**Background**

A supplier of teaching equipment fits out robotics rooms in technical colleges. Students there learn on desktop arms that share little with the machines they will later maintain. The supplier needs a six-axis industrial arm on its own floor stand. Students will teach it points and have it put nylon shafts into sleeves. Sixty are needed a year.

**Goals**

- Carry 6 kg at full stretch, with the load's centre up to 150 mm beyond the tool flange.
- Bring the tool flange at least 900 mm out from the waist axis.
- Turn at 60°/s on the first five axes and 120°/s on the last. The waist turns at least 270° and the tool a full turn.
- Show students the main kinds of transmission used in industrial robots, at least one of them visible while it runs with its guards closed.
- Let no axis fall when power fails. An axis that overruns its limit at full speed must stop without damage.
- Grip shafts of 12 mm diameter and 62 mm length with an 18 mm head.

**Constraints**

- Tool face to ISO 9409-1-40-4-M6.
- Controls stand in a separate cabinet; the arm must unplug from it. The supply is single-phase, 220 V and 1,900 W, with compressed air at 5 bar.
- The shoulder joint sits 700 to 900 mm above the floor, to work over ordinary benches.
- The feet stay within a 500 mm square. The concrete floor may be drilled.
- At most 120 kg with the stand.
- Dry indoor rooms, several hours of lessons a day.
- The maker is a small machine-building shop. It cannot cut gear teeth, and this volume does not support steel dies or moulds.

**Design reasoning**

**What full stretch asks of the joints**

1. *Load case.* I place the 6 kg at the gripping point, 302 mm from the wrist centre and 156 mm beyond the flange. My mass estimates are 13.5 kg for the upper arm, 13 kg for the elbow and 10 kg for forearm, wrist and gripper. With the upper arm 60° forward and the rest level:
   - J2 carries 62 + 73 + 44 + 20 ≈ 200 N·m.
   - J3 carries 45 + 44 + 7 ≈ 96 N·m.
   - J4 and J5 each carry up to 18 + 3 ≈ 21 N·m.
   - J1 sees no weight torque, but about 275 N·m of tipping.

2. *Links.* The upper arm is 340 mm. The wrist centre lies 440 mm along a forearm axis 128 mm off the elbow, so 458 mm from it. The shoulder stands 130 mm ahead of the waist. The flange reaches 130 + 294 + 458 + 146 = 1,028 mm. Without the offset it reaches 898 mm and just misses the target. A forearm 130 mm longer would restore the full reach, but add 16 kg × 9.81 × 0.13 m = 20 N·m at J2.

3. *One-sided upper arm.* A fork round turret and elbow would be stiffer, but its second bearings would sit where the servo tails come out. I use a ribbed casting 108 mm wide and 56 mm thick on the left, carried by the reducers' own main bearings. The price is twist: 29 kg × 9.81 × 0.15 m = 43 N·m.

**Six axes that teach four transmissions**

4. *Drives.* Torques are in N·m.

| Axis | Drive | Needs | Rated |
|---|---|---|---|
| J1 | 400 W servo, strain wave 100:1 | acceleration | 89 |
| J2 | 750 W servo, cycloidal RV 121:1 | 200 | 230 |
| J3 | 400 W servo, cycloidal RV 121:1 | 96 | 123 |
| J4 | NEMA 23 stepper, belt 40:60, strain wave 80:1 | 21 | 32 |
| J5 | NEMA 23 stepper, belt 1:1, strain wave 100:1 | 21 | 24 |
| J6 | NEMA 17 stepper, belt 1:1, mitre gears, strain wave 50:1 | off-centre load | 5.4 |

   J2 gives 2.39 × 121 × 0.8 = 231 N·m. J1's size 32 strain wave set, rated 137 N·m, would be too weak there.

5. *Waist.* A crossed roller bearing takes the tipping: 2 × 275 / 0.124 m = 4.4 kN against 50.9 kN static. Eight M5 screws hold the flexspline, and plain friction passes 8 × 10 kN × 0.15 × 20 mm = 240 N·m. The drive peaks at 265, so a diamond-coated shim goes under it.

6. *Arm joints.* Six M12 screws at J2 pass 6 × 45 kN × 0.15 × 33 mm = 1,340 N·m by friction, against a peak of 690. Six M10 at J3 pass 890 against 365.

**A wrist narrow enough to work**

7. *J5 motor.* On the pitch axis, the motor and brake would reach 52 + 86 = 138 mm from the centre plane. Set 139.5 mm back with a belt, they fit in the forearm, and the cover ends at 90 mm. Acrylic windows show both wrist belts.

8. *J6 motor.* A motor inside the wrist would be simpler. Its lead would flex through 180° at J5, and students would lose the bevel gears. So a cross shaft on the J5 axis drives a mitre pair. J6's input therefore turns with J5, and the controller must correct for it.

9. *J5 bearings.* Two C45 trunnions slide into the bearings by hand with 0.01 mm play, so no pressing force crosses the balls. A chosen shim sets the end play.

**Cables that survive every joint**

10. J1's centre is full of motor, so two braided sleeves roll in a ring-shaped room round its pedestal. Spring tubing loops over J2 and J3. J4 is hollow and passes the wrist leads through a tube of 12 mm bore, bushed to 9.5 mm at its ends. Only the J6 sensor's lead and two 6 mm air tubes cross the wrist outside. Three keyed connectors and an air union sit at the rear.

**When an axis does not stop**

11. J1 to J5 have two normally closed limit sensors each, so a broken wire reads as a limit. Polyurethane buffers stand 3° behind the limits of J1 to J5. J2 brings about 8.5 J at full speed, and its buffer takes 17 J at 8 kN, so it yields about 4 mm as its force rises. If the drive still pushes, its peak adds 690 / 0.112 m × 4 mm = 25 J, which is too much. J3 brings 3 J and its drive's push 365 / 0.102 m × 4 mm = 14 J, which leaves nothing to spare. J1 swings the same masses further out and brings about 11 J. Its pad, 26 × 20 mm and 24 mm thick, takes about 13 J at the same pressure and yields 5 mm, so its drive's push of 265 / 0.11 m × 5 mm = 12 J is too much as well. J4's sum is still to be done. J5 would meet bare metal about 5° past its limit, so two pads, 7 mm thick, lie in the edges of the fork's root. It brings about 0.6 J, its drive's push adds 2 J, and a pad takes about 5 J. J2 to J6 have power-off brakes.

**Making sixty a year**

- *Sand casting, A356-T6:* base, turntable, turret and its cover, upper arm, elbow and its cover, forearm, belt covers. Milled from solid, the turret would start as a block of about 67 kg. Castings get 1.1° draft or more where the pattern draws, and about 2.5 mm stock on machined faces. Seats that share an axis are cut together where a tool can reach.
- *Turning:* C45 for the waist hub, shafts, trunnions and tool flange; 6061-T6 for the J1 motor's flange, the roll hub and the tool stem.
- *Milling, 6061-T6:* wrist housing (bored on the lathe first), cheeks, gripper holder and fingers.
- *Laser cutting:* steel plates, 5052 lids and panels, acrylic panes, spring-steel flags.
- *Sawing and welding, S235:* the stand, from square tube.
- *Bought:* motors, reducers, bearings, belts, pulleys, mitre gears, gripper, valve, sensors, connectors and seals. No teeth are cut in-house.

**Assembly and service**

1. Weld and paint the stand; anchor it with four M12.
2. Fit spline, bearing, hub and flexspline into the base from above, then the J1 motor from below. It later comes out through the base plate's 125 mm opening.
3. Lay J1's cables in the base. Screw the turret to the turntable, then both to the hub through the rear hatch and three plugged holes.
4. Add the J2 drive, upper arm and buffers. Build the elbow on the bench and bolt it on.
5. Bolt on the forearm, glue in J5's pads, set the wrist in its fork, choose the shim and push in the trunnions.
6. Fit wrist motors and belts, tensioning them by slots with 3 mm of travel. Pull the other cables, close covers, fit the gripper.

**Check against the brief**

- *6 kg:* static torques are within every rating. Twist of the upper arm, and the load at speed, are to be tested; the tilting loads on the reducers' bearings are to be confirmed with their suppliers. J6 allows 5.4 / 58.9 N = 92 mm off-centre. The supplied gripper holds only about 0.5 kg; heavier work needs another tool.
- *Reach:* met, 1,028 mm.
- *Speed:* servos need at most 1,210 of 3,000 rpm, so J1 to J3 are met. The steppers run at 1,000 to 1,200 rpm, where I count on a third of their holding torque; to be tested.
- *Travel:* met, 300° at the waist and 360° at the tool.
- *Transmissions:* met; four kinds, two belts in view.
- *Power failure:* met at J4 to J6, whose brakes hold 60, 50 and 10 N·m against 21, 21 and 5.4. Without the brake on its motor's tail, J6 would hold only centred loads; 5.4 / 50 = 0.11 N·m is enough there, and the brake has 0.2. A snapped belt releases its joint, so the belts must be renewed on a schedule. J2's and J3's brakes must hold 200 / 121 = 1.7 and 96 / 121 = 0.8 N·m, to be confirmed on order.
- *Overrun:* buffers on J1 to J5, to be tested once J4's sum is done and J1 to J3 have larger buffers, or torque cut-offs at their limits that work without their amplifiers. J6 is missed: it has no stop, and a runaway would wind up the air tubes. It needs a buffered trailing stop that still allows the full turn; its room in the wrist is to be worked out.
- *Shafts:* met; open fingertips stand 16 mm apart for the 12 mm shaft, and their notches pass the 18 mm head with 0.5 mm to spare.
- *Tool face:* holes, 25 mm recess and dowel are met. The rim has the standard's 50 mm over its front 2.5 mm only. Behind that the flange stays 63 mm wide, to take the screws of J6's sensor vane, so a tool with a deeper collar must centre in the recess. Whether the standard asks for a longer rim is to be checked.
- *Air, unplugging:* met; the gripper is rated at 5 bar, and three plugs and a push-in union part the arm from its supplies.
- *Supply:* 1,550 W of servos + 288 W for steppers + about 40 W at 24 V = 1,878 W. The cabinet's own losses are not counted; to be tested. The 22 W left won't cover them, so I cap the servos at 1,210 rpm in their amplifiers: 1,550 × 1,210 / 3,000 = 625 W at rated torque, and 625 + 288 + 40 = 953 W in all. Starting all three at peak torque triples the 625 W for a moment, to 1,875 + 288 + 40 = 2,203 W in all. That exceeds 1,900 W even before the motors' and the cabinet's losses, so the amplifiers must hold such starts below (1,900 - 328) / 625 = 2.5 times rated torque, less a share for those losses; the test must include them.
- *Shoulder height:* met, 782 mm.
- *Feet:* met, 434 × 380 mm. Loose, the stand tips: the loaded centre of mass lies 275 / (106 × 9.81) = 0.26 m out, and the feet reach 0.19 m sideways. The anchors are compulsory.
- *Mass:* about 100 kg estimated; to be weighed.
- *Daily lessons:* cable life to be tested; the lives of reducers and bearings at these loads are to be worked out with their suppliers.
- *Accuracy:* J5's bearing play alone moves the gripping point 0.02 / 59 × 302 = 0.1 mm when a side load reverses. Whether shafts still enter their sleeves isn't shown: the buyer must name the sleeves' bore, and insertion must be tried. Steppers run open loop, so lost steps show only at homing.

**Not yet in the model that follows**

- These hold up its release: J6's stop, and larger buffers or cut-offs for J1 to J3.

design.py (build123d, millimetres) builds the pieces and their assembly, and ends with product, the parts list, where each made piece names the folder of its shop programs. Its other words: bodies: what moves as one, the first standing still; joins: how the copies of a body hold; joints: a tree, each at 0 in the pose drawn; couples: gears, screws, belts and cables; cables: drawn only; order: each copy with the way it comes from, and how far; show: about six seconds of the product at work; stands: false if it is held, hung or bolted down; mounted: what a wall, door or bench holds; yearly: how many are made in a year; spec: the ratings, loads, sizes and flows of such a product; drives: what moves each axis; tools: tool points with their payload. Part 1 of 6:

FILE: design.py
"""Six-axis training arm, 6 kg, on its welded stand: three AC servos, three steppers, two RV and four strain wave reducers."""

import math
from functools import cache
from types import SimpleNamespace as Sizes

from build123d import *


# ---- Ways that a face can look, and patterns of holes. A place has its z axis out of the face.
UP, DOWN = Rot(0, 0, 0), Rot(180, 0, 0)
LEFT, RIGHT = Rot(-90, 0, 0), Rot(90, 0, 0)  # +y, -y
FORE, AFT = Rot(0, 90, 0), Rot(0, -90, 0)  # +x, -x
STAND_ON = (Align.CENTER, Align.CENTER, Align.MIN)
HANG_FROM = (Align.CENTER, Align.CENTER, Align.MAX)


def at(way, x=0, y=0, z=0):
    return Pos(x, y, z) * way


def ring(place, circle, count, start=0):
    return [place * Rot(0, 0, start + 360 * k / count) * Pos(circle / 2, 0, 0) for k in range(count)]


def grid(place, xs, ys):
    return [place * Pos(x, y, 0) for x in xs for y in ys]


def raised(places, height):
    return [place * Pos(0, 0, height) for place in places]


def pair(size):
    return -size / 2, size / 2


def polar(radius, angle, centre=(0, 0)):
    return centre[0] + radius * math.cos(math.radians(angle)), centre[1] + radius * math.sin(math.radians(angle))


# ---- Shop sizes
CLEAR = {3: 3.4, 4: 4.5, 5: 5.5, 6: 6.6, 8: 9, 10: 11, 12: 13.5}  # clearance holes
COUNTERBORE = {3: 6, 4: 8, 5: 10}  # for cap screws' heads
PITCH = {3: 0.5, 4: 0.7, 5: 0.8, 6: 1, 8: 1.25, 10: 1.5, 12: 1.75, 16: 2}
FINE_PITCH = {8: 1, 12: 1.5, 25: 1.5}  # of grease plugs and glands
LEAD_IN = 0.5  # chamfer at seats and spigots
SLIP = 0.04  # play of a spigot in its seat, taken off the spigot
CLOSE = 0.02  # play of the pilots that centre a strain wave set or a servo
SNUG = 0.01  # the same for J5's small set, which must run true within 0.015 to 0.03
TIGHT, LIGHT = 0.02, 0.01  # interference of a bearing or a dowel, and of a miniature or thin bearing
RING_PLAY = 0.02  # of a bearing's ring that is pushed in by hand or bonded
END_FLOAT = 0.3  # behind the outer ring of a bearing that doesn't locate its shaft
DOWEL_PLAY = 0.03  # in the piece that comes off
STOCK = 2.5  # left on a casting where it is machined
DRAFT = 1.1
LEAN = math.tan(math.radians(DRAFT))

# ---- Axes
SHOULDER_X, SHOULDER_Z = 130, 165  # J2 from the middle of the turntable's top
UPPER_ARM = 340  # J2 to J3
ROLL_Z = 128  # J3 to the forearm's axis
FOREARM = 440  # along that axis to the wrist centre
WAIST_POSE, ELBOW_POSE, PITCH_POSE = -6, 23.5, -31.5  # from the home pose: upper arm upright, forearm and tool level
WAIST_SWING, SHOULDER_SWING, ROLL_SWING, PITCH_SWING, TOOL_SWING = 150, 60, 150, 90, 180
ELBOW_UP, ELBOW_DOWN = 70, 50

# ---- Bought units, in the usual sizes of their frames
SERVO_400 = Sizes(side=60, flange=7, motor=74, brake=0, encoder=25, pilot=50, pilot_h=3, circle=70, screw=4, tapped=6, shaft=14, reach=30, key=5, key_h=2, key_length=16, end=5)  # 60 mm servo frame
SERVO_400_BRAKE = Sizes(**{**vars(SERVO_400), "brake": 29})
SERVO_750_BRAKE = Sizes(side=80, flange=8, motor=88, brake=36, encoder=25, pilot=70, pilot_h=3, circle=90, screw=5, tapped=9.5, shaft=19, reach=35, key=6, key_h=2.5, key_length=20, end=6)  # 80 mm servo frame
NEMA_23 = Sizes(side=56.4, length=56, holes=47.14, hole=5.1, flange=5, corner=4, pilot=38.1, pilot_h=1.6, shaft=8, reach=21, socket=0, brake=44)
STEPPER_BRAKE = 30  # length of the power-off brake on a stepper's rear shaft; its diameter stands with the motor
NEMA_17 = Sizes(side=42.3, length=48, holes=31, hole=3, flange=4.5, corner=4.5, pilot=22, pilot_h=2, shaft=5, reach=24, socket=90, brake=36)
SHAFT_FLAT, STEPPER_SOCKET, SERVO_SOCKET, PLUG_NECK = 0.5, (5, 14, 9), (16, 12, 14), 4
RV_40 = Sizes(od=190, flange=24, body=160, back=28, face=46, output=135, circle=175, count=16, screw=8, out_circle=66, out_screw=12, sleeve=28, seal=40, wall=14, drain=62, ratio=121, servo=SERVO_750_BRAKE)
RV_20 = Sizes(od=145, flange=20, body=124, back=21, face=42, output=105, circle=135, count=16, screw=6, out_circle=66, out_screw=10, sleeve=22, seal=35, wall=13, drain=46, ratio=121, servo=SERVO_400_BRAKE)
RV_GAP, RV_GEAR = 6, 24  # behind the case; the input gear's length past the motor shaft
CUP_32 = Sizes(od=110, width=14, circle=100, count=12, screw=5, length=44, teeth=81.28, boss=52, bore=26, boss_circle=40, boss_count=8, proud=6.2, hub=31.4, shaft=14, key=5, ratio=100)
CUP_17 = Sizes(od=60, width=6.5, circle=54, count=12, screw=3, length=32.5, teeth=43.18, boss=27.2, bore=11, boss_circle=19, boss_count=6, proud=4.6, hub=18.8, shaft=8, key=0, ratio=100)
UNIT_20 = Sizes(od=95, flange=8, circle=84, count=12, body=74, depth=25.5, face=19, length=51.5, bore=21, shaft=26, output=62, out_circle=46, out_count=8, out_screw=4, end=34, end_circle=27.5, pilot=36, ratio=80)
UNIT_14 = Sizes(od=74, flange=7, circle=64, count=8, body=54, depth=26, face=19, length=52.5, bore=14, shaft=18, output=45, out_circle=34, out_count=8, out_screw=3, end=27, end_circle=20.5, pilot=26, ratio=50)
UNIT_RECESS, UNIT_SPIGOT = 3, 2.5  # the centring recess in a unit's output, and what goes into it
SLEWING = Sizes(bore=80, od=165, width=22, rollers=124, roller=8.8, count=10, inner=97, outer=148, sink=5.4)  # crossed roller bearing
BALLS = {"684": (4, 9, 4), "688": (8, 16, 5), "6000": (10, 26, 8), "6804": (20, 32, 7), "6805": (25, 37, 7), "6810": (50, 65, 7)}  # bore, outside, width
SEAL_WIDTH, SEAL_WAY = 7, 4  # the bore in a seal's shoulder is so much wider than its shaft
BELT = Sizes(pitch=3, width=9, back=0.8, land=0.38, groove=(1.28, 2))  # HTD 3M
PULLEY_HUB, PULLEY_FLANGE, PULLEY_FACE = 7.5, 1.2, 10.3
PULLEY_LENGTH = PULLEY_HUB + 2 * PULLEY_FLANGE + PULLEY_FACE
PULLEY_MID = PULLEY_HUB + PULLEY_FLANGE + PULLEY_FACE / 2
PULLEY_60 = Sizes(teeth=60, bore=20, hub=36, rim=61, screw=5, grub=8)
PULLEY_40 = Sizes(teeth=40, bore=8, hub=28, rim=42, screw=5, grub=8)
PULLEY_30 = Sizes(teeth=30, bore=8, hub=20, rim=32, screw=4, grub=5)
PULLEY_30_SMALL = Sizes(**{**vars(PULLEY_30), "bore": 5, "grub": 6})
MITRE = Sizes(module=1, teeth=20, face=4.5, back=20, hub=16, bore=8, backlash=0.14, screw_z=16)
SENSOR = Sizes(length=25, width=12, ear=4, holes=19, height=10, low=7)
SOCKET = Sizes(thread=28, flange=35, front=12, rear=12, nut=34, plug=33, plug_length=48)
PLUG = Sizes(thread=12, length=12, collar=17, head=3, key=6, ring=(12.2, 16, 1.5))  # DIN 908 M12 x 1.5, on a DIN 7603 ring
SMALL_PLUG = Sizes(thread=8, length=8, collar=12, head=3, key=4, ring=(8.2, 11.5, 1))  # DIN 908 M8 x 1
GEAR_RINGS = {6: (6.2, 10, 1), 5: (5.2, 9, 1)}  # DIN 7603, under the input gears' screws
CASE_CORD, CASE_GROOVE, CASE_RING_Z = 2, (1.6, 2.7), -6  # the O-ring on the spigot of an RV reducer or of J1's motor flange is squeezed 20%
HUB_RING, HUB_CORD, HUB_RECESS = 41, 2.5, 2  # so is the one against its carrier
SHIM = 0.15  # a diamond-coated shim trebles the friction under a flexspline
AIR_TUBE, WRIST_LEAD, HARNESS, ARM_BUNDLE = 6, 3, 14, 18  # the last three over the J6 sensor's flexing cable, a braided sleeve, and the spring tubing
GLAND = Sizes(thread=25, length=9, spanner=30, body=7, nut=11, height=30, bore=ARM_BUNDLE, boss=40, proud=8)  # M25 x 1.5
SMALL_GLAND = Sizes(thread=12, length=6, spanner=15, body=4, nut=7, height=18, bore=WRIST_LEAD)  # M12 x 1.5
BUSH = Sizes(wall=1.25, length=8, flange=2, rib=0.3)
LEAD_HOLE, SMALL_LEAD_HOLE = 16, 12  # a lead's plug passes the bare hole, and the slit bush goes in after it
CLIP_BAND, CLIP_WIDTH, CLIP_TAB = 1.5, 12, 9
TUBE_PAIR = 2 * AIR_TUBE - 1  # a cushioned clip of this size grips the two air tubes
TIE = Sizes(width=2.5, thick=1, inside=AIR_TUBE - 0.6, head=(4.7, 3.6, 5))
LUG = Sizes(hole=4.3, width=8, thick=1.6, reach=14, barrel=4.2, bore=2.6, crimp=7)  # ring terminal, 2.5 mm2
SPRING_WASHER, TOOTHED_WASHER = (4.1, 7.6, 0.9), (4.3, 8, 0.5)  # DIN 127 B M4, DIN 6798 A M4
WASHERS = {5: (5.3, 15, 2), 8: (8.4, 21, 4), 10: (10.5, 20, 2), 12: (13, 24, 2.5)}  # bore, outside, thickness: DIN 7349 to M8, ISO 7089 above
EYE = Sizes(thread=16, length=27, collar=35, outer=63, inner=35, height=62)  # DIN 580 M16


def cup_floor(cup):
    """From the circular spline's inner face to the flexspline's output face."""
    return cup.length - cup.width - cup.proud


def cup_boss(cup):
    return round(0.084 * cup.teeth, 1)


def unit_tail(unit):
    """From a hollow unit's seat back to its input end."""
    return unit.length - unit.face - 1


def pitch_radius(pulley):
    return pulley.teeth * BELT.pitch / (2 * math.pi)


def centres(first, second, length):
    """The distance at which a belt of that length lies taut on two pulleys."""
    a, b = pitch_radius(first), pitch_radius(second)
    free = length - math.pi * (a + b)
    return round((free + math.sqrt(free**2 - 8 * (a - b) ** 2)) / 4, 2)


ROLL_BELT = Sizes(first=PULLEY_40, second=PULLEY_60, length=270)
PITCH_BELT = Sizes(first=PULLEY_40, second=PULLEY_40, length=399)
TOOL_BELT = Sizes(first=PULLEY_30_SMALL, second=PULLEY_30, length=255)
for stage in (ROLL_BELT, PITCH_BELT, TOOL_BELT):
    stage.centres = centres(stage.first, stage.second, stage.length)

# ---- Small pieces used at several joints
FLAG = Sizes(holes=10, width=18, root=7, tongue=8, reach=24, sheet=1.5)
FLAG_HOLES = grid(UP, [0], pair(FLAG.holes))
SENSOR_HOLES = grid(UP, pair(SENSOR.holes), [0])
BOARD = Sizes(length=58, width=36, thick=1.6, holes=(50, 28), hole=3.2, spacer=5)
BOARD_HOLES = grid(UP, pair(BOARD.holes[0]), pair(BOARD.holes[1]))
BOARD_TRUNK, BOARD_INPUTS = (-9, -11), [(x, 10) for x in (-12, 0, 12)] + [(11, -11)]  # middles of its sockets
MOTOR_SHEET, MOTOR_SLIDE = 4, 3  # motor plates, and how far they slide about the taut belt's place
BIG_PLATE = Sizes(radius=40, front=34, rear=29.5, slots=grid(UP, (4, 26), pair(70)))
SMALL_PLATE = Sizes(length=70, width=50, slots=grid(UP, pair(57), pair(36)))
OVERRUN = 3  # degrees from the end of a range to its buffer


def under(places, holes):
    return [place * hole for place in places for hole in holes]


def trip(swing, radius):
    """The angle from a flag to its limit sensor: the flag's edge reaches the eye at the end of the range."""
    return swing + round(math.degrees(FLAG.tongue / 2 / radius), 1)


# ---- Stand
STAND, STAND_HEIGHT, STAND_TOP, STAND_OPENING = 370, 390, 12, 262
LEG, TOP_RAIL, LOW_RAIL = (45, 2.5), (40, 2.5), (30, 2)  # side and wall of the tubes
TUBE_CORNER, LOW_RAIL_Z, VENT = 3, 78, 5
FOOT_LENGTH, FOOT_WIDTH, FOOT_SHEET, FOOT_OUT, ANCHOR = 82, 55, 8, 13.5, 13
LEG_LENGTH, RAIL_LENGTH, LEG_AT = STAND_HEIGHT - STAND_TOP - FOOT_SHEET, STAND - 2 * LEG[0], (STAND - LEG[0]) / 2
PLATE, PLATE_SHEET = 344, 12
PLATE_OPENING = 125  # the J1 motor comes down through it with its flange and wave generator
PLATE_BOLTS = grid(UP, pair(300), pair(300))
BASE_BOLTS = ring(DOWN, 240, 6, 30)

# ---- Base and J1, from the base's foot
DRUM_R, DRUM_HEIGHT, DRUM_WALL, DRUM_PARTING, BASE_FLOOR = 155, 197, 7, 8, 14
BOX_X, BOX_WIDTH, BOX_TOP, BOX_RIM = -236, 140, 95, 12  # connector box
BOX_MID, PANEL_SHEET = (DRUM_PARTING + BOX_TOP) / 2, 2
PANEL = at(AFT, BOX_X, 0, BOX_MID)
PANEL_SCREWS = grid(UP, pair(50), pair(127))
PANEL_SOCKETS, PANEL_AIR, PANEL_EARTH, AIR_HOLE = grid(UP, [11], (-38, 0, 38)), Pos(-20, 0), Pos(-20, 34), 14.5
TURNTABLE_R, TURNTABLE, TURNTABLE_Z = 170, 15, 215
TURNTABLE_SINK = (WASHERS[8][1] + 1, 8)  # diameter and depth, for the washers of the turret's screws
HUB_FLANGE, HUB_OD, HUB_PILOT = 6, 112, 60
SLEWING_Z = TURNTABLE_Z - TURNTABLE - HUB_FLANGE - SLEWING.width
WAIST_CUP_Z = SLEWING_Z - 2 - cup_floor(CUP_32)
WAIST_SPLINE_Z = WAIST_CUP_Z - CUP_32.width
WAIST_MOTOR_Z, WAIST_WELL, WAIST_WELL_Z, WAIST_SLEEVE, WAIST_SEAL, WAIST_SEAL_WIDTH = 114, 90, 125.5, 20, 35, 6
MOTOR_FLANGE = Sizes(od=110, rim=6, recess=82, circle=100, seat=112, ring_z=6)  # carries the J1 motor, its seal and an O-ring
WAIST_DRAIN = at(DOWN, 0, 37)  # in that flange, beside the motor: J1's old grease is let out here
PEDESTAL_IN, PEDESTAL_R, PEDESTAL_TOP_R, PEDESTAL_TOP, SLEWING_RELIEF = 60, 68, 90, SLEWING_Z + 3, 132
WAIST_MOTOR = at(UP, z=WAIST_MOTOR_Z) * Rot(0, 0, 180)
WAIST_MOTOR_HOLES, MOTOR_FLANGE_HOLES = ring(DOWN, SERVO_400.circle, 4, 45), ring(DOWN, MOTOR_FLANGE.circle, 4, 45)  # from the motor's face
WAIST_SPLINE_HOLES = ring(at(UP, z=WAIST_SPLINE_Z), CUP_32.circle, CUP_32.count)
SLEWING_HOLES = ring(at(UP, z=SLEWING_Z), SLEWING.outer, SLEWING.count)
GUIDE_X, GUIDE_OD, GUIDE_BORE, GUIDE_LENGTH, GUIDE_FLANGE, GUIDE_RIM = -109.5, 37, 31, 46, 52, 3  # the cable guide meets J1's buffers too
GUIDE_HOLES, GUIDE_ENDS = ring(UP, 45, 2, 90), [at(UP, GUIDE_X, 0, GUIDE_RIM), at(DOWN, GUIDE_X, 0, -GUIDE_LENGTH)]
STOP_RIB, STOP_TOP, STOP_HEIGHT, STOP_FROM = 14, 186, 28, 84  # one rib in front, from the pedestal to the wall, with a buffer on each side
WAIST_BUFFER = (26, 20, round(polar(-GUIDE_X, 180 - WAIST_SWING - OVERRUN)[1] - (GUIDE_OD + STOP_RIB) / 2))  # fills the room from the rib to the guide at its stop
WAIST_BUFFERS = [at(way, 104, sign * STOP_RIB / 2, STOP_TOP - 1 - WAIST_BUFFER[1] / 2) for way, sign in ((LEFT, 1), (RIGHT, -1))]
WAIST_SENSOR_R, WAIST_SENSOR_Z, WAIST_PAD = 136, 181, (SENSOR.length + 18, SENSOR.width + 3, 5.5)
WAIST_SENSORS = [Rot(0, 0, side * trip(WAIST_SWING, WAIST_SENSOR_R)) * Pos(WAIST_SENSOR_R, 0, WAIST_SENSOR_Z) * Rot(0, 0, 90) for side in (1, -1)]
WAIST_FLAG = at(DOWN, 116, 0, -TURNTABLE)  # on spacers, so that the sensors tell it from the turntable
HUB_HOLES = ring(UP, SLEWING.inner, SLEWING.count)
RING_SCREWS = HUB_HOLES[2::5]  # two at the sides hold the hub to the bearing until the turntable is on
TURNTABLE_SCREWS = [place for k, place in enumerate(HUB_HOLES) if k % 5 != 2]
HUB_DOWEL, SMALL_DOWEL = Pos(0, SLEWING.inner / 2), 6  # clocks the turntable
ZERO_MARK, ZERO_MARK_LENGTH = 3, 8  # J1's zero is read at two grooves in front
END_WASHER, END_WASHER_SHEET = 22, 3  # holds the wave generator on the motor's shaft
BASE_CLIPS = [Rot(0, 0, side * 142) * Pos(129, 0, BASE_FLOOR) * Rot(0, 0, 180) for side in (1, -1)]
# Slide film lines the pedestal, the wall and the floor that the harness slides on; the angles count each way from the front
FILM = Sizes(thick=0.5, foot=22, top=142, wall_half=150, floor_half=125, floor=(95, 141))
BASE_EARTH = at(UP, *polar(125, 200), BASE_FLOOR) * Rot(0, 0, 143)

# ---- Turret and J2, from the middle of the turntable's top
SHOULDER = (SHOULDER_X, SHOULDER_Z)
TURRET_R, TURRET_WALL, TURRET_FLOOR, TURRET_RIM = 102, 8, 14, 19
TURRET_RIGHT, TURRET_LEFT, BARREL_END, ARM_IN, CARRIER_Y = -90, 95, 121, 125, 127
TURRET_FRONT, TURRET_REAR, TURRET_TAIL, SLOPE_FOOT, SLOPE, RIDGE_X = 140, -139, 64, -93, 55, 29
TURRET_TOP = SHOULDER_Z + TURRET_R
TURRET_BOLTS = grid(DOWN, (-66, 25, 108), pair(136))
TURRET_DOWELS, DOWEL, DOWEL_LENGTH = grid(DOWN, (-22, 68), [-68]), 8, 20
TURRET_OPENING, GUIDE_OPENING, TURRET_EARTH = 116, 54, at(RIGHT, -6, TURRET_LEFT - TURRET_WALL, 60) * Rot(0, 0, -90)
TURRET_CLIPS = [at(UP, -44, y, TURRET_FLOOR) * Rot(0, 0, angle) for y, angle in zip(pair(-92), (180, 90))]
HARNESS_WAY = at(DOWN, GUIDE_X + 5)
EYES, EYE_SEAT = grid(at(UP, z=TURRET_TOP - 3), [50], pair(144)), 38
ACCESS, ACCESS_HOLES = 12, [at(UP, z=TURRET_TOP - 1.5) * HUB_HOLES[k] for k in (1, 0, -1)]  # for the driver, over the turntable's front screws
AIR_EXIT = at(UP, 84, -70, TURRET_TOP)
TURRET_EXIT, TURRET_LEADS = at(LEFT, -60, TURRET_LEFT + GLAND.proud, 31), at(LEFT, 86, TURRET_LEFT, 26)
HATCH_AT, HATCH_PAD = 131, 2  # along the slope
HATCH = Pos(SLOPE_FOOT, 0, TURRET_TAIL) * Rot(0, -SLOPE, 0) * Pos(HATCH_AT, 0, HATCH_PAD)
HATCH_SIZE, HATCH_OPENING, LID_SHEET = (166, 136), (152, 108, 10), 2
HATCH_SCREWS = grid(UP, (-64, 0, 64), pair(123))
SHOULDER_SEAT = at(LEFT, SHOULDER_X, CARRIER_Y - RV_40.face, SHOULDER_Z)
SENSOR_Y, SENSOR_SHEET = 111, 5  # the face that the J2 and J3 sensors stand on
SECTOR_IN, SECTOR_OUT, SECTOR_MID, SECTOR_SPAN, SHOULDER_SENSOR_R = 102.5, 134, -90, 130, 116
SECTOR = at(LEFT, SHOULDER_X, SENSOR_Y - SENSOR_SHEET, SHOULDER_Z) * Rot(0, 0, -SECTOR_MID)
SECTOR_HOLES = [Pos(*polar(120, a)) for a in pair(20)]
SECTOR_SENSORS = [Rot(0, 0, side * trip(SHOULDER_SWING, SHOULDER_SENSOR_R)) * Pos(SHOULDER_SENSOR_R, 0, SENSOR_SHEET) * Rot(0, 0, 90 - 90 * side) for side in (1, -1)]
COVER_FLANGE, COVER_WALL, CAP_R, CAP_Y, SKIRT_Y, SKIRT_Z = 6, 5, 82, -130, -109, 44
COVER_Y = TURRET_RIGHT - COVER_FLANGE
CAP_VENTS, CAP_VENT = ring(at(RIGHT, SHOULDER_X, CAP_Y, SHOULDER_Z), 86, 12), 9
COVER_SCREWS = [at(RIGHT, x, TURRET_RIGHT, z) for x, z in [*(polar(92, a, SHOULDER) for a in (-30, 30, 100)), (4, 183), (-68, 79), (126, 13)]]
CASE_Y, CASE_WALL, PANE = -132, 9, 3  # the glazed case at the turret's foot
CASE = [(-136, 2, 4), (90, 2, 4), (90, 31, 4), (30, 31, 8), (-27, 62, 8), (-136, 62, 4)]
CASE_SCREWS = [at(RIGHT, x, CASE_Y, z) for x, z in ((-131, 7), (-131, 57), (-32, 57), (-32, 7), (85, 16.5))]
VALVE = Sizes(length=66, width=26, thick=12, coil=26, holes=(-4, 24))  # the gripper's valve, on the cover's inner face
VALVE_SEAT, VALVE_HOLES = at(LEFT, 8, TURRET_RIGHT, 104), grid(UP, VALVE.holes, [0])
VALVE_CLIP = at(LEFT, 3.5, TURRET_RIGHT, 150)  # takes the air tubes' pull off the valve's ports
TURRET_BOARD, CASE_HOLE = at(RIGHT, -90, COVER_Y, 32), at(RIGHT, -42, COVER_Y, 29)

# ---- Upper arm, from J2
ARM_WIDTH, ARM_WALL, ARM_DISC, ARM_OUT, ARM_WEB, ARM_FLOOR, ARM_HUB = 108, 7, 134, 181, 142, 149, 147
ARM_DISCS = ((0, 100, RV_40), (UPPER_ARM, 78, RV_20))  # place, radius, reducer
ARM_POCKET, ARM_SIDE_POCKET = [(0, 24, 5), (42, 80, 5), (-42, 80, 5)], [(4, -18, 6), (46, -74, 4), (46, 74, 4), (4, 18, 6)]  # between the crossed ribs, from the arm's middle
ARM_SCREWS, ARM_BOSS = [at(LEFT, x, ARM_OUT, z) for x in pair(90) for z in (60, UPPER_ARM / 2, UPPER_ARM - 60)], 14
ARM_NOTCH, ARM_NOTCH_Y, ARM_SPOT = 26, 161, 91
ARM_CLIP_Z = 80
ARM_CLIPS = [at(LEFT, -CLIP_TAB - ARM_BUNDLE / 2, ARM_FLOOR, z) for z in (ARM_CLIP_Z, UPPER_ARM - ARM_CLIP_Z)]
ARM_EARTH = at(LEFT, 22, ARM_FLOOR, UPPER_ARM - ARM_CLIP_Z) * Rot(0, 0, 90)
ARM_PORTS = [at(LEFT, 0, ARM_HUB, z) for z, _, _ in ARM_DISCS]  # the RV reducers are filled with grease here
ELBOW_SENSOR_ANGLES, ELBOW_SENSOR_R = (-20, 40), 91  # from the elbow's z axis
ELBOW_FLAG_ANGLES = (ELBOW_SENSOR_ANGLES[0] - trip(ELBOW_UP, ELBOW_SENSOR_R), ELBOW_SENSOR_ANGLES[1] + trip(ELBOW_DOWN, ELBOW_SENSOR_R))
ARM_FLAGS = [at(RIGHT, 0, ARM_IN, 0) * Rot(0, 0, SECTOR_MID) * Pos(96, 0), *(at(RIGHT, 0, ARM_IN, UPPER_ARM) * Rot(0, 0, 90 - a) * Pos(71, 0) for a in ELBOW_FLAG_ANGLES)]
ARM_PLATE, ARM_PLATE_HOLES = (36, 22), grid(UP, [0], pair(14))  # the two small plates on the arm's front edge
ARM_PLATES = [at(FORE, ARM_WIDTH / 2, ARM_DISC, z) * Rot(-DRAFT, 0, 0) * Pos(0, 20) for z in (76, 283)]
# The end stops of J2 and J3: two buffers are screwed into a cast post beside each reducer, and meet horns on the arm; leaning back, the arm meets J2's with its own edge.
# A buffer takes 17 J at 10 MPa. At full speed and load J2 brings 8.5 J and J3 3 J; their drives' peaks press with 7.7 and 4.5 MPa
BUFFER = Sizes(d=32, length=20, stud=8, stud_length=10, tapped=12, seat=42)
STOP_Y, POST_RIB, HORN = 144, 20, Sizes(width=30, tip=12, root=52)
BACK_LEVER, HEEL_LEVER, HEEL_ANGLE, HORN_LEVER, HORN_ANGLE = 112, 120, 275, 102, 5  # angles count from the front upward
HORNS = [(0, HEEL_ANGLE, HEEL_LEVER, 1), (UPPER_ARM, HORN_ANGLE, HORN_LEVER, -1), (UPPER_ARM, 180 - HORN_ANGLE, HORN_LEVER, 1)]


def buffer_seat(angle, lever, way, edge=0):
    """For a buffer that meets a face at this angle about a joint, or an edge beside it; way is 1 if it looks toward larger angles."""
    return Rot(0, -angle, 0) * at(LEFT, lever, STOP_Y, -way * (edge + BUFFER.length)) * Rot(way * (90 - DRAFT), 0, 0)


SHOULDER_STOP = SHOULDER_SWING + OVERRUN
SHOULDER_BUFFERS = under([Pos(SHOULDER_X, 0, SHOULDER_Z)], [buffer_seat(90 + SHOULDER_STOP, BACK_LEVER, -1, ARM_WIDTH / 2), buffer_seat(HEEL_ANGLE - SHOULDER_STOP, HEEL_LEVER, 1)])
ELBOW_BUFFERS = [buffer_seat(HORN_ANGLE + ELBOW_DOWN + OVERRUN, HORN_LEVER, -1), buffer_seat(180 - HORN_ANGLE - ELBOW_UP - OVERRUN, HORN_LEVER, 1)]
SHOULDER_RIB, ELBOW_RIB = [polar(r, 193, SHOULDER) for r in (96, 130)], [polar(r, 90 + (ELBOW_DOWN - ELBOW_UP) / 2) for r in (74, 100)]

# ---- Elbow, J3 and J4, from J3 with x along the forearm
ELBOW_R, ELBOW_HALF, ELBOW_WALL, ELBOW_RIGHT, ELBOW_REAR, ELBOW_FRONT, ELBOW_TOP = 80, 65, 7, -67, -75, 102, 174
ELBOW_SEAT = at(LEFT, 0, CARRIER_Y - RV_20.face, 0)
SNOUT = [(61, 20), (64, 40, 150), (77, 96, 40), (77, 108, 8), (74.5, 113, 8), (74.5, 127, 8), (72, 132, 8)]  # radius, x and blend of the roll housing
NOSE_X, NOSE_R, NOSE_BORE, EAR_X, ROLL_SEAT_X, ROLL_WALL_X = 184, 70.5, 128, 173, 150, 136
HOOD, HOOD_HALF, ELBOW_EDGE = [(ELBOW_REAR - 3, 160), (ELBOW_REAR - 3, 182), (48, 213, 160), (163, 223, 14), (163, 160)], 50, 10
HOOD_SLOPE = math.degrees(math.atan2(HOOD[3][1] - HOOD[2][1], HOOD[3][0] - HOOD[2][0]))
HOOD_CLIP = at(UP, HOOD[2][0], 0, HOOD[2][1]) * Rot(0, -HOOD_SLOPE, 0) * Rot(DRAFT, 0, 0) * Pos(87, -20) * Rot(0, 0, -90)  # grips the air tubes
ELBOW_CAP_Y, ELBOW_CAP_R, ELBOW_CAP_TOP, ELBOW_COVER_R, ELBOW_FLANGE, ELBOW_OPENING = -90, 59, 52, 78, 5, 58
ELBOW_CAP_VENTS, ELBOW_VENT = ring(at(RIGHT, y=ELBOW_CAP_Y), 58, 12), 5.5
ELBOW_COVER_SCREWS = [at(RIGHT, y=ELBOW_RIGHT) * Pos(*polar(70, a)) for a in (0, 180, 240, 300)]
ELBOW_SIDE_VENTS, SIDE_VENT = [at(RIGHT, -39 - 7 * (k % 2), -ELBOW_HALF, 158 - 19 * k) for k in range(5)], 7
ELBOW_ENTRY, ELBOW_LEADS = at(LEFT, -26, ELBOW_HALF + GLAND.proud, 147), at(LEFT, -52, ELBOW_HALF, 106)
SENSOR_ENTRY = at(FORE, ELBOW_FRONT - 40 * LEAN, -46, 30)
REAR_LID, REAR_LID_SIZE, REAR_OPENING, REAR_FOOT = at(AFT, ELBOW_REAR, 0, 99), (138, 126), (126, 106), 26  # the J4 motor comes straight out here
REAR_LID_SCREWS, REAR_BOARD, STANDOFF = grid(UP, pair(108), pair(117)), DOWN * Pos(-12, 0) * Rot(0, 0, 90), 8
WRIST_PLUG, WRIST_PLUG_SIZE, WRIST_PLUG_HOLES = DOWN * Pos(42, 0), (36, 14, 12), grid(UP, pair(12), [0])  # parted when the J4 belt is changed
BULKHEAD, BULKHEAD_FOOT = 10, 64  # its rear face lies at x = 0
BULKHEAD_PAD, BULKHEAD_PAD_SIZE = at(AFT, z=BULKHEAD_FOOT + 41), (86, 88, 9)
ELBOW_EARTH = at(AFT, 0, -36, 122)
ROLL_MOTOR = at(AFT, z=ROLL_Z - ROLL_BELT.centres)
ROLL_SEAT = at(FORE, ROLL_SEAT_X, 0, ROLL_Z)
ELBOW_PADS, ELBOW_PAD_HALF = [at(LEFT, y=SENSOR_Y) * Rot(0, 0, a - 90) for a in ELBOW_SENSOR_ANGLES], 11
ELBOW_SENSORS = [pad * Pos(ELBOW_SENSOR_R, 0) * Rot(0, 0, 90) for pad in ELBOW_PADS]
ROLL_SENSOR_ANGLE, ROLL_SENSOR_R = 135, 80  # from the top toward the right side
ROLL_TRIP = trip(ROLL_SWING, ROLL_SENSOR_R)
ROLL_SENSORS = [at(FORE, EAR_X, 0, ROLL_Z) * Rot(0, 0, 180 + ROLL_SENSOR_ANGLE + k * (360 - 2 * ROLL_TRIP)) * Pos(ROLL_SENSOR_R, 0) * Rot(0, 0, 90) for k in (0, 1)]
ROLL_HUB_X, RING_X, FLANGE_X, FLANGE_FRONT, FLANGE_R, FLANGE_PILOT, FLANGE_CIRCLE = ROLL_SEAT_X + UNIT_20.face, 187, 201, 209, 68, 60, 116
ROLL_HUB_GRIP = 10.5
ROLL_FLAG = Rot(0, 0, 180 + ROLL_SENSOR_ANGLE - ROLL_TRIP) * at(DOWN, 60, 0, RING_X - ROLL_HUB_X)
# J4's end stop: a buffered pin in the hub runs in a slot in the nose, to a lug
ROLL_STOP = Sizes(radius=55, angle=240, pin=8, length=30, buffer=16, buffer_length=15, slot=18, floor=170, lug=50, bore=100, recess=3)
ROLL_PIN = Pos(*polar(ROLL_STOP.radius, ROLL_STOP.angle), FLANGE_X - ROLL_HUB_X)  # its front end, on the hub
ROLL_SLOT, ROLL_SLOT_HALF = at(FORE, ROLL_STOP.floor, 0, ROLL_Z) * Rot(0, 0, ROLL_STOP.angle), ROLL_SWING + OVERRUN - 1
ROLL_SHAFT_BORE, ROLL_SHAFT_FLANGE, LINER, LINER_WALL, LINER_LENGTH, LINER_PLAY = 16, 6, 14, 1, 240, 0.1
MOTOR_PULLEY = MOTOR_SHEET + 0.5  # from a stepper's face to its pulley's hub
BELT_PLANE = MOTOR_PULLEY + PULLEY_MID
ROLL_SHAFT_LENGTH = ROLL_SEAT_X - unit_tail(UNIT_20) + BELT_PLANE + PULLEY_MID

# ---- Forearm and J5, on the roll axis with the elbow's x
FORK_R, FORK_IN, FORK_OUT, FORK_WALL, FORK_GAP_X, NECK_R, NECK_BORE = 45, 42, 52, 6, 392, 37, 54
FORK_X, TOOL_MOTOR_X, ROOM_FRONT = FOREARM - PITCH_BELT.centres, FOREARM - TOOL_BELT.centres, 381
PITCH_MOTOR, TOOL_MOTOR = at(RIGHT, FORK_X, -FORK_OUT), at(LEFT, TOOL_MOTOR_X, FORK_OUT)
PITCH_SIDE, TOOL_SIDE = at(RIGHT, FOREARM, -FORK_OUT), at(LEFT, FOREARM, FORK_OUT)
FORK_HOLE, FORK_HOLE_D = at(RIGHT, 368, -FORK_OUT), 24
FORK_BOARD, FORK_LEADS = at(LEFT, FORK_X - 2, FORK_OUT) * Rot(0, 0, 90), at(LEFT, FORK_X - 29, FORK_OUT)
TOP_LID, TOP_LID_SIZE, TOP_OPENING = at(UP, 338, 0, FORK_R), (76, 102), (62, 78)
TOP_LID_SCREWS = grid(UP, pair(56), pair(94))
FORK_ENTRY = at(DOWN, 366, -20, -FORK_R)  # of the J6 sensor's lead
# J5's sensors look through the left prong into a track in the cheek, too deep for them to see; at each end of the range the track ends, and one sees the cheek
PITCH_EYE, PITCH_POCKET_SIZE, PITCH_SINK, PITCH_WINDOW, TRACK_WIDTH, TRACK_DEPTH = (-33.5, 13.5), (14, 56, 2.5), 3.5, (13, 13, 2.5), 12, 6
PITCH_POCKET = TOOL_SIDE * Pos(PITCH_EYE[0], 0)
PITCH_SENSORS = [PITCH_POCKET * Pos(0, y, -PITCH_SINK) * Rot(0, 0, 90) for y in pair(2 * PITCH_EYE[1])]  # where their ears bear
TRACK_R = math.hypot(*PITCH_EYE)
TRACK_HALF = round(PITCH_SWING + math.degrees(math.asin(PITCH_EYE[1] / TRACK_R) - TRACK_WIDTH / 2 / TRACK_R), 1)
BELT_COVER, BELT_COVER_WALL, WINDOW_R, WINDOW_LAP, WINDOW_SHEET = 38, 4, 25, 4, 2
BELT_COVER_SCREWS, BELT_COVER_BOSS = grid(UP, (48, 102), pair(72)), 10  # from the J5 motor
CHEEK_IN, CHEEK_OUT, CHEEK_FRONT, BEARING_Y = 28, 40, 92, 26
CHEEK_SCREWS, CHEEK_SINK = grid(UP, (52, 80), pair(60)), 4.5
CHEEK_TRACK = at(UP, z=CHEEK_OUT - CHEEK_IN - TRACK_DEPTH) * Rot(0, 0, 180)
TRUNNION_D, TRUNNION_OD, TRUNNION_FLANGE, TRUNNION_BORE, PITCH_SPLINE_Y = 65, 78, 6, 45, 45
TRUNNION_PLAY = 0.01  # both trunnions are pushed by hand, with mounting paste, into the bearings in the wrist; their shoulders hold the inner rings between them
TRUNNION_HOLES, CAP_FLANGE, CAP_HEIGHT, CAP_SPIGOT = ring(UP, 72, 6, 30), 3.5, 5, 3
PITCH_CUP_Y, PITCH_CLAMP, WAIST_CLAMP = PITCH_SPLINE_Y - cup_floor(CUP_17), 4.5, 4
PITCH_FLOOR_Y = PITCH_CUP_Y - SHIM
PITCH_BEARING_Y = 57  # inner side of the bearing next to each wrist pulley
SPACER = FORK_OUT + BELT_PLANE + PULLEY_MID - PULLEY_LENGTH - PITCH_BEARING_Y - BALLS["688"][2]
SHAFT_END_Y = FORK_OUT + BELT_PLANE + PULLEY_MID
PIVOT_D, PIVOT_OD, PIVOT_END, PIVOT_HOLES = 32, 52, MITRE.back + 1, ring(UP, 42, 4, 45)  # the left trunnion
PIVOT_FLANGE = PITCH_BEARING_Y + BALLS["688"][2] - FORK_OUT
PIVOT_GRIP, PIVOT_SHIM = 4.5, 0.5  # the shim is chosen from 0.3 to 0.8, so that the J5 bearings have neither play nor load

# ---- Wrist, J6 and gripper, from the wrist centre with x along the tool
WRIST_R, WRIST_FRONT, TOOL_SEAT_X, WRIST_MOUTH = 45, 137, 116, 75
# J5's end stops: past its range, the wrist's barrel meets a pad in the upper or the lower edge of the fork's root.
# At full speed and load J5 brings 0.6 J, and its drive's peak adds 2 J; a pad takes about 5 J before metal meets
PITCH_BUFFER = (7, 72, 18)
PITCH_BUFFER_FRONT = round((WRIST_R + FORK_R * math.sin(math.radians(OVERRUN))) / math.cos(math.radians(OVERRUN)), 1)  # from J5's axis
PITCH_BUFFERS = [at(way, FOREARM - PITCH_BUFFER_FRONT - PITCH_BUFFER[0] / 2, 0, sign * (FORK_R - PITCH_BUFFER[2])) for way, sign in ((UP, 1), (DOWN, -1))]
WRIST_ROOM_X, WRIST_BEARING_X, WRIST_TUNNEL, BEVEL_ROOM, BEVEL_DEPTH, CUP_ROOM = 62, 44, 24, 33, 41, 58
CHEEK_TAPER = 1
CHEEK_TOP, CHEEK_FOOT = (at(way, 0, sign * WRIST_R, (CHEEK_OUT - CHEEK_IN) / 2) * Rot(0, math.degrees(math.atan(CHEEK_TAPER / CHEEK_FRONT)), 0) for way, sign in ((LEFT, 1), (RIGHT, -1)))
CHEEK_CLIP = CHEEK_TOP * Pos(86, 0) * Rot(0, 0, -45)  # turned outward, so that the air tubes pass beside the fork when the tool points up
LOOP_CLIP, BARREL_CLIP = CHEEK_FOOT * Pos(68, 0) * Rot(0, 0, 180), at(UP, 100, 0, WRIST_R)  # for the J6 sensor's lead
TOOL_SEAT = at(FORE, TOOL_SEAT_X)
TOOL_SENSOR, TOOL_SENSOR_FLAT = at(LEFT, WRIST_FRONT - SENSOR.width / 2, WRIST_R - 2.5) * Rot(0, 0, -90), 16
TOOL_FLANGE_X, TOOL_FLANGE, TOOL_FLANGE_D, TOOL_BOSS = TOOL_SEAT_X + UNIT_14.face, 11, 63, 48
ISO_HOLES, ISO_PILOT, ISO_DOWEL = ring(UP, 40, 4, 22.5), 25, ring(UP, 40, 1, 67.5)  # ISO 9409-1-40-4-M6
ISO_RIM, ISO_RIM_LENGTH = 50, 2.5  # behind it, the wider flange takes the vane's screws
TOOL_STEP, TOOL_GRIP = 5, 6
# J6's vane covers half a turn, so that the sensor tells on which side of zero the tool stands
VANE, TOOL_VANE = Sizes(root=24.5, inner=38, outer=46.5, spoke=7, angles=(-67.5, 0, 67.5), eye=2), at(DOWN, z=TOOL_STEP)
VANE_HOLES = [Pos(*polar(28, a)) for a in VANE.angles]
STEM_X, STEM_D, STEM_DISC, STEM_NECK, STEM_PLUG = TOOL_FLANGE_X + TOOL_FLANGE, 56, 6, 28, 20
HOLDER_X, HOLDER, HOLDER_GRIP = 168, 16, 10
GRIPPER = Sizes(length=40, width=54, height=42, rail=9, holes=38, ports=(7, 32), stroke=6, pinion=6, jaw_in=7, jaw_out=17, jaw_end=68, jaw_height=12, jaw_holes=(54, 63))
GRIPPER_X = HOLDER_X + HOLDER
JAW_RESERVE = 1  # of each jaw's stroke is left when the fingers meet the work, so that the air presses on the work
FINGER_IN = GRIPPER.jaw_out + JAW_RESERVE
FINGER_X, FINGER_STEP_X, FINGER_END, FINGER_SHEET, FINGER_ROOT, FINGER_TIP, GRIP_X = 234, 272, 330, 7, 36, 18, 302
PEG_D, PEG_LENGTH, PEG_HEAD, PEG_HEAD_HEIGHT = 12, 62, 18, 13

# ---- Where each link stands
ON_BASE = Pos(0, 0, STAND_HEIGHT + PLATE_SHEET)
ON_WAIST = ON_BASE * Pos(0, 0, TURNTABLE_Z) * Rot(0, 0, WAIST_POSE)
ON_ARM = ON_WAIST * Pos(SHOULDER_X, 0, SHOULDER_Z)
ON_ELBOW = ON_ARM * Pos(0, 0, UPPER_ARM) * Rot(0, ELBOW_POSE, 0)
ON_FOREARM = ON_ELBOW * Pos(0, 0, ROLL_Z)
ON_WRIST = ON_FOREARM * Pos(FOREARM, 0, 0) * Rot(0, PITCH_POSE, 0)


# ---- Features that many pieces have
def side(y=0):
    """The plane across the robot's y axis; a sketch on it is drawn in x and z."""
    return Plane.XZ.offset(-y)


def outline(corners, plane=Plane.XY):
    """A polygon of (x, y) or (x, y, radius) corners."""
    turn = sum(a[0] * b[1] - b[0] * a[1] for a, b in zip(corners, corners[1:] + corners[:1]))
    with BuildSketch(plane) as shape:
        Polygon(*[c[:2] for c in (corners if turn > 0 else corners[::-1])], align=None)
        for x, y, radius in (c for c in corners if len(c) == 3):
            fillet(shape.vertices().sort_by_distance((x, y, 0))[0], radius)
    return shape.sketch


def rounded(length, width, radius, plane=Plane.XY, centre=(0, 0)):
    with BuildSketch(plane) as shape:
        with Locations(centre):
            RectangleRounded(length, width, radius)
    return shape.sketch


def stadium(start, end, radius, plane=Plane.XY):
    with BuildSketch(plane) as shape:
        SlotCenterPoint(((start[0] + end[0]) / 2, (start[1] + end[1]) / 2), end, 2 * radius)
    return shape.sketch


def sector(inner, outer, half, plane=Plane.XY):
    """A part of a ring, so many degrees each way from +x."""
    with BuildSketch(plane) as shape:
        with BuildLine():
            near, far = ([polar(radius, a) for a in (-half, 0, half)] for radius in (inner, outer))
            ThreePointArc(*near)
            ThreePointArc(*far)
            Line(near[0], far[0])
            Line(near[2], far[2])
        make_face()
    return shape.sketch


def arc_slot(radius, width, half, plane):
    """A round-ended slot along a circle, so many degrees each way from +x."""
    with BuildSketch(plane) as shape:
        add(sector(*(radius + r for r in pair(width)), half))
        with Locations(*[polar(radius, a) for a in pair(2 * half)]):
            Circle(width / 2)
    return shape.sketch


def chamfered(profile):
    """A lathe profile of (radius, z) or (radius, z, chamfer) corners, with the chamfers drawn out."""
    points = []
    for before, corner, after in zip(profile[-1:] + profile[:-1], profile, profile[1:] + profile[:1]):
        if len(corner) == 2:
            points.append(corner)
            continue
        for toward in (before, after):
            share = corner[2] / math.dist(corner[:2], toward[:2])
            points.append(tuple(round(corner[k] + share * (toward[k] - corner[k]), 4) for k in (0, 1)))
    return points


def spun(profile):
    """The solid of a cast or bought profile of (radius, z) or (radius, z, fillet) corners."""
    with BuildPart() as solid:
        revolve(outline(profile, Plane.XZ), Axis.Z)
    return solid.part


def turn(profile):
    revolve(outline(chamfered(profile), Plane.XZ), Axis.Z)


def drafted(sketch, length, way, angle=DRAFT, mode=Mode.ADD):
    extrude(sketch, amount=length, dir=way, taper=angle, mode=mode)


def dished(sketch, length, way, angle, radius):
    """A drafted block whose far edges are rounded."""
    with BuildPart() as block:
        drafted(sketch, length, way, angle)
        fillet(block.faces().sort_by(Axis((0, 0, 0), way))[-1].edges(), radius)
    return block.part


def holes(places, diameter, depth):
    with Locations(*places):
        Cylinder(diameter / 2, depth, align=HANG_FROM, mode=Mode.SUBTRACT)


def seat(place, diameter, depth):
    """A bore with a lead-in."""
    holes([place], diameter, depth)
    with Locations(place):
        Cone(diameter / 2, diameter / 2 + LEAD_IN, LEAD_IN, align=HANG_FROM, mode=Mode.SUBTRACT)


def skim(place, length=900, width=900, height=12):
    """Takes off what stands above a machined face."""
    with Locations(place):
        Box(length, width, height, align=STAND_ON, mode=Mode.SUBTRACT)


def pocket(place, length, width, radius, depth):
    extrude(rounded(length, width, radius, Plane(place)), amount=-depth, mode=Mode.SUBTRACT)


def flat(radius, start, end):
    """A set screw's flat on a shaft along z, on its +x side."""
    with Locations((radius - SHAFT_FLAT, 0, (start + end) / 2)):
        Box(radius, 2 * radius, abs(end - start), align=(Align.MIN, Align.CENTER, Align.CENTER), mode=Mode.SUBTRACT)


def window_outline(place, motor):
    """The opening that a stepper passes with its socket, and in which it slides along x."""
    x, y = polar(STEPPER_SOCKET[0], motor.socket)
    return rounded(motor.side + MOTOR_SLIDE + 2 + x, motor.side + 2.6 + y, 5.5, Plane(place), (x / 2, y / 2))


def motor_window(place, motor, depth):
    extrude(window_outline(place, motor), amount=-depth, mode=Mode.SUBTRACT)


def motor_face(rv):
    """From an RV reducer's seat back to its motor's face."""
    return rv.back + RV_GAP + rv.wall


def rv_room(place, rv):
    """The cored room for an RV reducer, less its machining stock."""
    floor, mouth = -rv.back - RV_GAP + STOCK, BARREL_END - CARRIER_Y + rv.face + STOCK
    return place * spun([(0, floor), (rv.body / 2 - STOCK, floor, 3), (rv.body / 2 - STOCK, STOCK), (rv.od / 2 - 2, STOCK, 2), (rv.od / 2 - 2, mouth), (0, mouth)])


def drain(place, rv):
    """The seat of the plug under the motor, where an RV reducer's grease is let out."""
    return place * Pos(0, rv.drain, STOCK - motor_face(rv)) * DOWN


def rv_seat(place, rv, barrel):
    """A barrel's end, and the machined seats of an RV reducer, its input seal, its motor and its drain plug. No screw hole reaches the grease."""
    recess, motor = BARREL_END - CARRIER_Y + rv.face, place * Pos(0, 0, -motor_face(rv)) * DOWN
    holes(raised([place], recess + STOCK), 2 * barrel, STOCK)
    holes(raised([place], recess), rv.od + 1, recess)
    seat(place, rv.body, rv.back + RV_GAP)
    seat(place * Pos(0, 0, -rv.back - RV_GAP), rv.seal, SEAL_WIDTH)
    holes([motor], rv.sleeve + SEAL_WAY, rv.wall)
    holes(ring(place, rv.circle, rv.count), rv.screw, 2 * rv.screw + 2)
    pocket(motor * Pos(0, 0, 2 * STOCK), rv.servo.side + 2, rv.servo.side + 2, 8.5, 2 * STOCK)
    seat(motor, rv.servo.pilot, rv.servo.pilot_h + 0.5)
    holes(ring(motor, rv.servo.circle, 4, 45), rv.servo.screw, rv.servo.tapped)
    holes(raised([drain(place, rv)], STOCK), PLUG.collar + 1, STOCK)
    holes([drain(place, rv)], PLUG.thread, rv.wall)


def from_side(spot):
    return spot.X, spot.Z


def seat_ends(place):
    """The inner and the outer end of a buffer's seat."""
    return [from_side((place * Pos(x, 0)).position) for x in pair(BUFFER.seat)]

def stop_post(corners, foot, rib):
    """The post for two buffers, whose corners hold at the buffers' middle, and the rib that ties it to the reducer's barrel."""
    with BuildSketch(side(foot)) as shape:
        add(outline([(*corner, 3) for corner in corners]))
        offset(amount=LEAN * (STOP_Y - foot))
    drafted(shape.sketch, STOP_Y + BUFFER.d / 2 - foot, (0, 1, 0))
    drafted(stadium(*rib, POST_RIB / 2, side(foot)), BARREL_END - 2 - foot, (0, 1, 0))


def gland_boss(place):
    with Locations(place * Pos(0, 0, STOCK)):
        Cone(GLAND.boss / 2 + 0.3, GLAND.boss / 2, STOCK + GLAND.proud + 1, align=HANG_FROM)


def gland_seat(place, wall):
    holes(raised([place], STOCK), GLAND.boss + 4, STOCK)
    holes([place], GLAND.thread, GLAND.proud + wall)


# ---- Stand
def square_tube(tube, length):
    with BuildPart() as bar:
        with BuildSketch():
            RectangleRounded(tube[0], tube[0], TUBE_CORNER)
            offset(amount=-tube[1], mode=Mode.SUBTRACT)
        extrude(amount=length / 2, both=True)
        holes([at(FORE, tube[0] / 2)], VENT, tube[1])  # lets the air out while it is welded
    return bar.part


def make_leg():
    return square_tube(LEG, LEG_LENGTH)


def make_top_rail():
    return square_tube(TOP_RAIL, RAIL_LENGTH)


def make_low_rail():
    return square_tube(LOW_RAIL, RAIL_LENGTH)


def make_foot():
    with BuildPart() as foot:
        extrude(rounded(FOOT_LENGTH, FOOT_WIDTH, 4, centre=(FOOT_OUT, 0)), amount=FOOT_SHEET)
        holes([at(UP, FOOT_OUT + FOOT_LENGTH / 2 - 16, 0, FOOT_SHEET)], ANCHOR, FOOT_SHEET)
    return foot.part


def make_stand_top():
    with BuildPart() as top:
        extrude(rounded(STAND, STAND, TUBE_CORNER), amount=STAND_TOP)
        holes(raised([UP], STAND_TOP), STAND_OPENING, STAND_TOP)
        holes(raised(PLATE_BOLTS, STAND_TOP), 12, STAND_TOP)
    return top.part


def make_base_plate():
    with BuildPart() as plate:
        extrude(rounded(PLATE, PLATE, 10), amount=PLATE_SHEET)
        holes(raised([UP], PLATE_SHEET), PLATE_OPENING, PLATE_SHEET)
        holes(raised(PLATE_BOLTS, PLATE_SHEET), CLEAR[12], PLATE_SHEET)
        holes(BASE_BOLTS, CLEAR[8], PLATE_SHEET)
    return plate.part


# ---- Base and J1
DRUM_TOP_R = DRUM_R - LEAN * (DRUM_HEIGHT - DRUM_PARTING)
BASE_MARK, TURNTABLE_MARK = at(UP, DRUM_TOP_R + 0.5, 0, DRUM_HEIGHT), at(UP, TURNTABLE_R)


@cache
def base_blank():
    with BuildPart() as blank:
        add(spun([(0, -STOCK), (DRUM_R + 1.5, -STOCK), (DRUM_R + 2, DRUM_PARTING), (DRUM_R, DRUM_PARTING + 4), (DRUM_TOP_R, DRUM_HEIGHT + STOCK), (0, DRUM_HEIGHT + STOCK)]))
        box = rounded(130, BOX_WIDTH + 2, 5, Plane.XY.offset(DRUM_PARTING), (BOX_X - 4 + 65, 0))
        add(dished(box, BOX_TOP - DRUM_PARTING, (0, 0, 1), DRAFT, 3))
    return blank.part


def plug_window(mode):
    """The way through the pedestal to the J1 motor's plugs."""
    extrude(rounded(56, 44, 10, Plane(at(AFT, -PEDESTAL_R - 6, 0, BOX_MID))), amount=-24, mode=mode)


@cache
def base_room():
    """The ring in which the harness sweeps, the wells above and below the pedestal's deck, and the connector box."""
    inside, top, deck = DRUM_R - DRUM_WALL, DRUM_HEIGHT + STOCK, WAIST_SPLINE_Z + STOCK
    with BuildPart() as room:
        add(spun([(PEDESTAL_R, BASE_FLOOR, 6), (inside, BASE_FLOOR, 6), (DRUM_TOP_R - DRUM_WALL, top), (0, top), (0, WAIST_WELL_Z + STOCK), (WAIST_WELL / 2 - STOCK, WAIST_WELL_Z + STOCK, 2),
                  (WAIST_WELL / 2 - STOCK, deck), (CUP_32.od / 2 - STOCK, deck, 3), (CUP_32.od / 2 - STOCK, PEDESTAL_TOP + STOCK), (PEDESTAL_TOP_R, PEDESTAL_TOP + STOCK),
                  (PEDESTAL_TOP_R, SLEWING_Z - 14, 3), (PEDESTAL_R, SLEWING_Z - 26, 6)]))
        add(spun([(0, -STOCK), (PEDESTAL_IN, -STOCK), (PEDESTAL_IN, WAIST_MOTOR_Z - STOCK, 6), (0, WAIST_MOTOR_Z - STOCK)]))
        extrude(rounded(BOX_TOP - DRUM_PARTING - 2 * BOX_RIM, BOX_WIDTH - 2 * BOX_RIM, 6, Plane(PANEL * Pos(0, 0, 5))), amount=-125)
        plug_window(Mode.ADD)
        with Locations(*raised(WAIST_SENSORS, STOCK)):
            with Locations((0, -8)):
                Box(SENSOR.length + 5, SENSOR.width + 18, 14, align=HANG_FROM, mode=Mode.SUBTRACT)
        with Locations(((STOP_FROM + inside) / 2, 0, STOP_TOP)):
            Box(inside - STOP_FROM, STOP_RIB, STOP_HEIGHT, align=HANG_FROM, mode=Mode.SUBTRACT)
    return room.part


def make_base():
    with BuildPart() as base:
        add(base_blank())
        add(base_room(), mode=Mode.SUBTRACT)
        for face in (DOWN, at(UP, z=DRUM_HEIGHT), PANEL):
            skim(face)
        holes([at(UP, z=STOP_TOP)], 2 * PEDESTAL_TOP_R + 8, STOP_TOP - PEDESTAL_TOP)
        seat(at(UP, z=PEDESTAL_TOP), SLEWING.od + SLIP, PEDESTAL_TOP - SLEWING_Z)
        holes([at(UP, z=SLEWING_Z)], SLEWING_RELIEF, 1)
        seat(at(UP, z=SLEWING_Z - 1), CUP_32.od + CLOSE, SLEWING_Z - 1 - WAIST_SPLINE_Z)
        seat(at(DOWN, z=WAIST_MOTOR_Z), WAIST_WELL, WAIST_SPLINE_Z - WAIST_MOTOR_Z)
        holes([at(DOWN, z=WAIST_MOTOR_Z - 2 * STOCK)], MOTOR_FLANGE.seat, 2 * STOCK)
        for place in WAIST_SENSORS:
            pocket(place * Pos(0, 0, STOCK + 1), *WAIST_PAD, STOCK + 1)
        holes(SLEWING_HOLES, 5, 10)
        holes(WAIST_SPLINE_HOLES, 5, 13)
        holes(under([WAIST_MOTOR], MOTOR_FLANGE_HOLES), 5, 12)
        holes(under(WAIST_SENSORS, SENSOR_HOLES), 3, 7)
        holes(BASE_BOLTS, 8, BASE_FLOOR)
        holes(BASE_CLIPS, 5, BASE_FLOOR)
        holes([BASE_EARTH], 4, BASE_FLOOR)
        holes([BASE_MARK], ZERO_MARK, ZERO_MARK_LENGTH)
        holes(under([PANEL], PANEL_SCREWS), 4, 10)
    return base.part


def make_connector_panel():
    with BuildPart() as panel:
        extrude(rounded(BOX_TOP - DRUM_PARTING - 2, BOX_WIDTH - 2, 3), amount=PANEL_SHEET)
        holes(raised(PANEL_SOCKETS, PANEL_SHEET), SOCKET.thread + 0.4, PANEL_SHEET)
        holes(raised([PANEL_AIR], PANEL_SHEET), AIR_HOLE, PANEL_SHEET)
        holes(raised(PANEL_SCREWS + [PANEL_EARTH], PANEL_SHEET), CLEAR[4], PANEL_SHEET)
    return panel.part


FLANGE_TOP = WAIST_WELL_Z - WAIST_MOTOR_Z  # the motor flange's z = 0 lies on the motor's face
FLANGE_GROOVE = Sizes(floor=WAIST_WELL - 2 * CASE_GROOVE[0], start=MOTOR_FLANGE.ring_z - CASE_GROOVE[1] / 2, width=CASE_GROOVE[1])
MOTOR_FLANGE_PROFILE = [(MOTOR_FLANGE.recess / 2, -MOTOR_FLANGE.rim, LEAD_IN), (MOTOR_FLANGE.od / 2, -MOTOR_FLANGE.rim, LEAD_IN), (MOTOR_FLANGE.od / 2, 0, LEAD_IN), ((WAIST_WELL - CLOSE) / 2, 0),
                        ((WAIST_WELL - CLOSE) / 2, FLANGE_TOP, 1), (WAIST_SEAL / 2, FLANGE_TOP, LEAD_IN), (WAIST_SEAL / 2, FLANGE_TOP - WAIST_SEAL_WIDTH), ((WAIST_SLEEVE + SEAL_WAY) / 2, FLANGE_TOP - WAIST_SEAL_WIDTH),
                        ((WAIST_SLEEVE + SEAL_WAY) / 2, SERVO_400.pilot_h + 0.5), (SERVO_400.pilot / 2, SERVO_400.pilot_h + 0.5), (SERVO_400.pilot / 2, 0, LEAD_IN), (MOTOR_FLANGE.recess / 2, 0)]


def make_motor_flange():
    with BuildPart() as flange:
        turn(MOTOR_FLANGE_PROFILE)
        holes(raised(MOTOR_FLANGE_HOLES, MOTOR_FLANGE.rim), CLEAR[5], MOTOR_FLANGE.rim)
        holes(WAIST_MOTOR_HOLES, SERVO_400.screw, SERVO_400.tapped)
        with BuildSketch(Plane.XY.offset(FLANGE_GROOVE.start)):
            Circle(WAIST_WELL / 2)
            Circle(FLANGE_GROOVE.floor / 2, mode=Mode.SUBTRACT)
        extrude(amount=FLANGE_GROOVE.width, mode=Mode.SUBTRACT)
        holes(raised([WAIST_DRAIN], MOTOR_FLANGE.rim), SMALL_PLUG.collar + 1, MOTOR_FLANGE.rim)
        holes([WAIST_DRAIN], SMALL_PLUG.thread, FLANGE_TOP)
    return flange.part


def washer_profile(bore, outside, length, edge=0.3):
    return [(bore / 2, 0, edge), (outside / 2, 0, edge), (outside / 2, length, edge), (bore / 2, length, edge)]


SEAL_SLEEVE_PROFILE = washer_profile(SERVO_400.shaft + SLIP, WAIST_SLEEVE, WAIST_SPLINE_Z - CUP_32.proud - WAIST_MOTOR_Z - SERVO_400.pilot_h)


def make_seal_sleeve():
    with BuildPart() as sleeve:
        turn(SEAL_SLEEVE_PROFILE)
    return sleeve.part


def make_end_washer():
    with BuildPart() as washer:
        Cylinder(END_WASHER / 2, END_WASHER_SHEET, align=STAND_ON)
        Hole(CLEAR[5] / 2)
    return washer.part


HUB_FOOT, HUB_TOP = SHIM - SLEWING.width - 2, HUB_FLANGE + 6  # the waist hub's z = 0 lies on the bearing
HUB_PORT, HUB_BORE, HUB_THREAD = at(UP, z=HUB_TOP), 16, 14  # J1 is greased through its middle
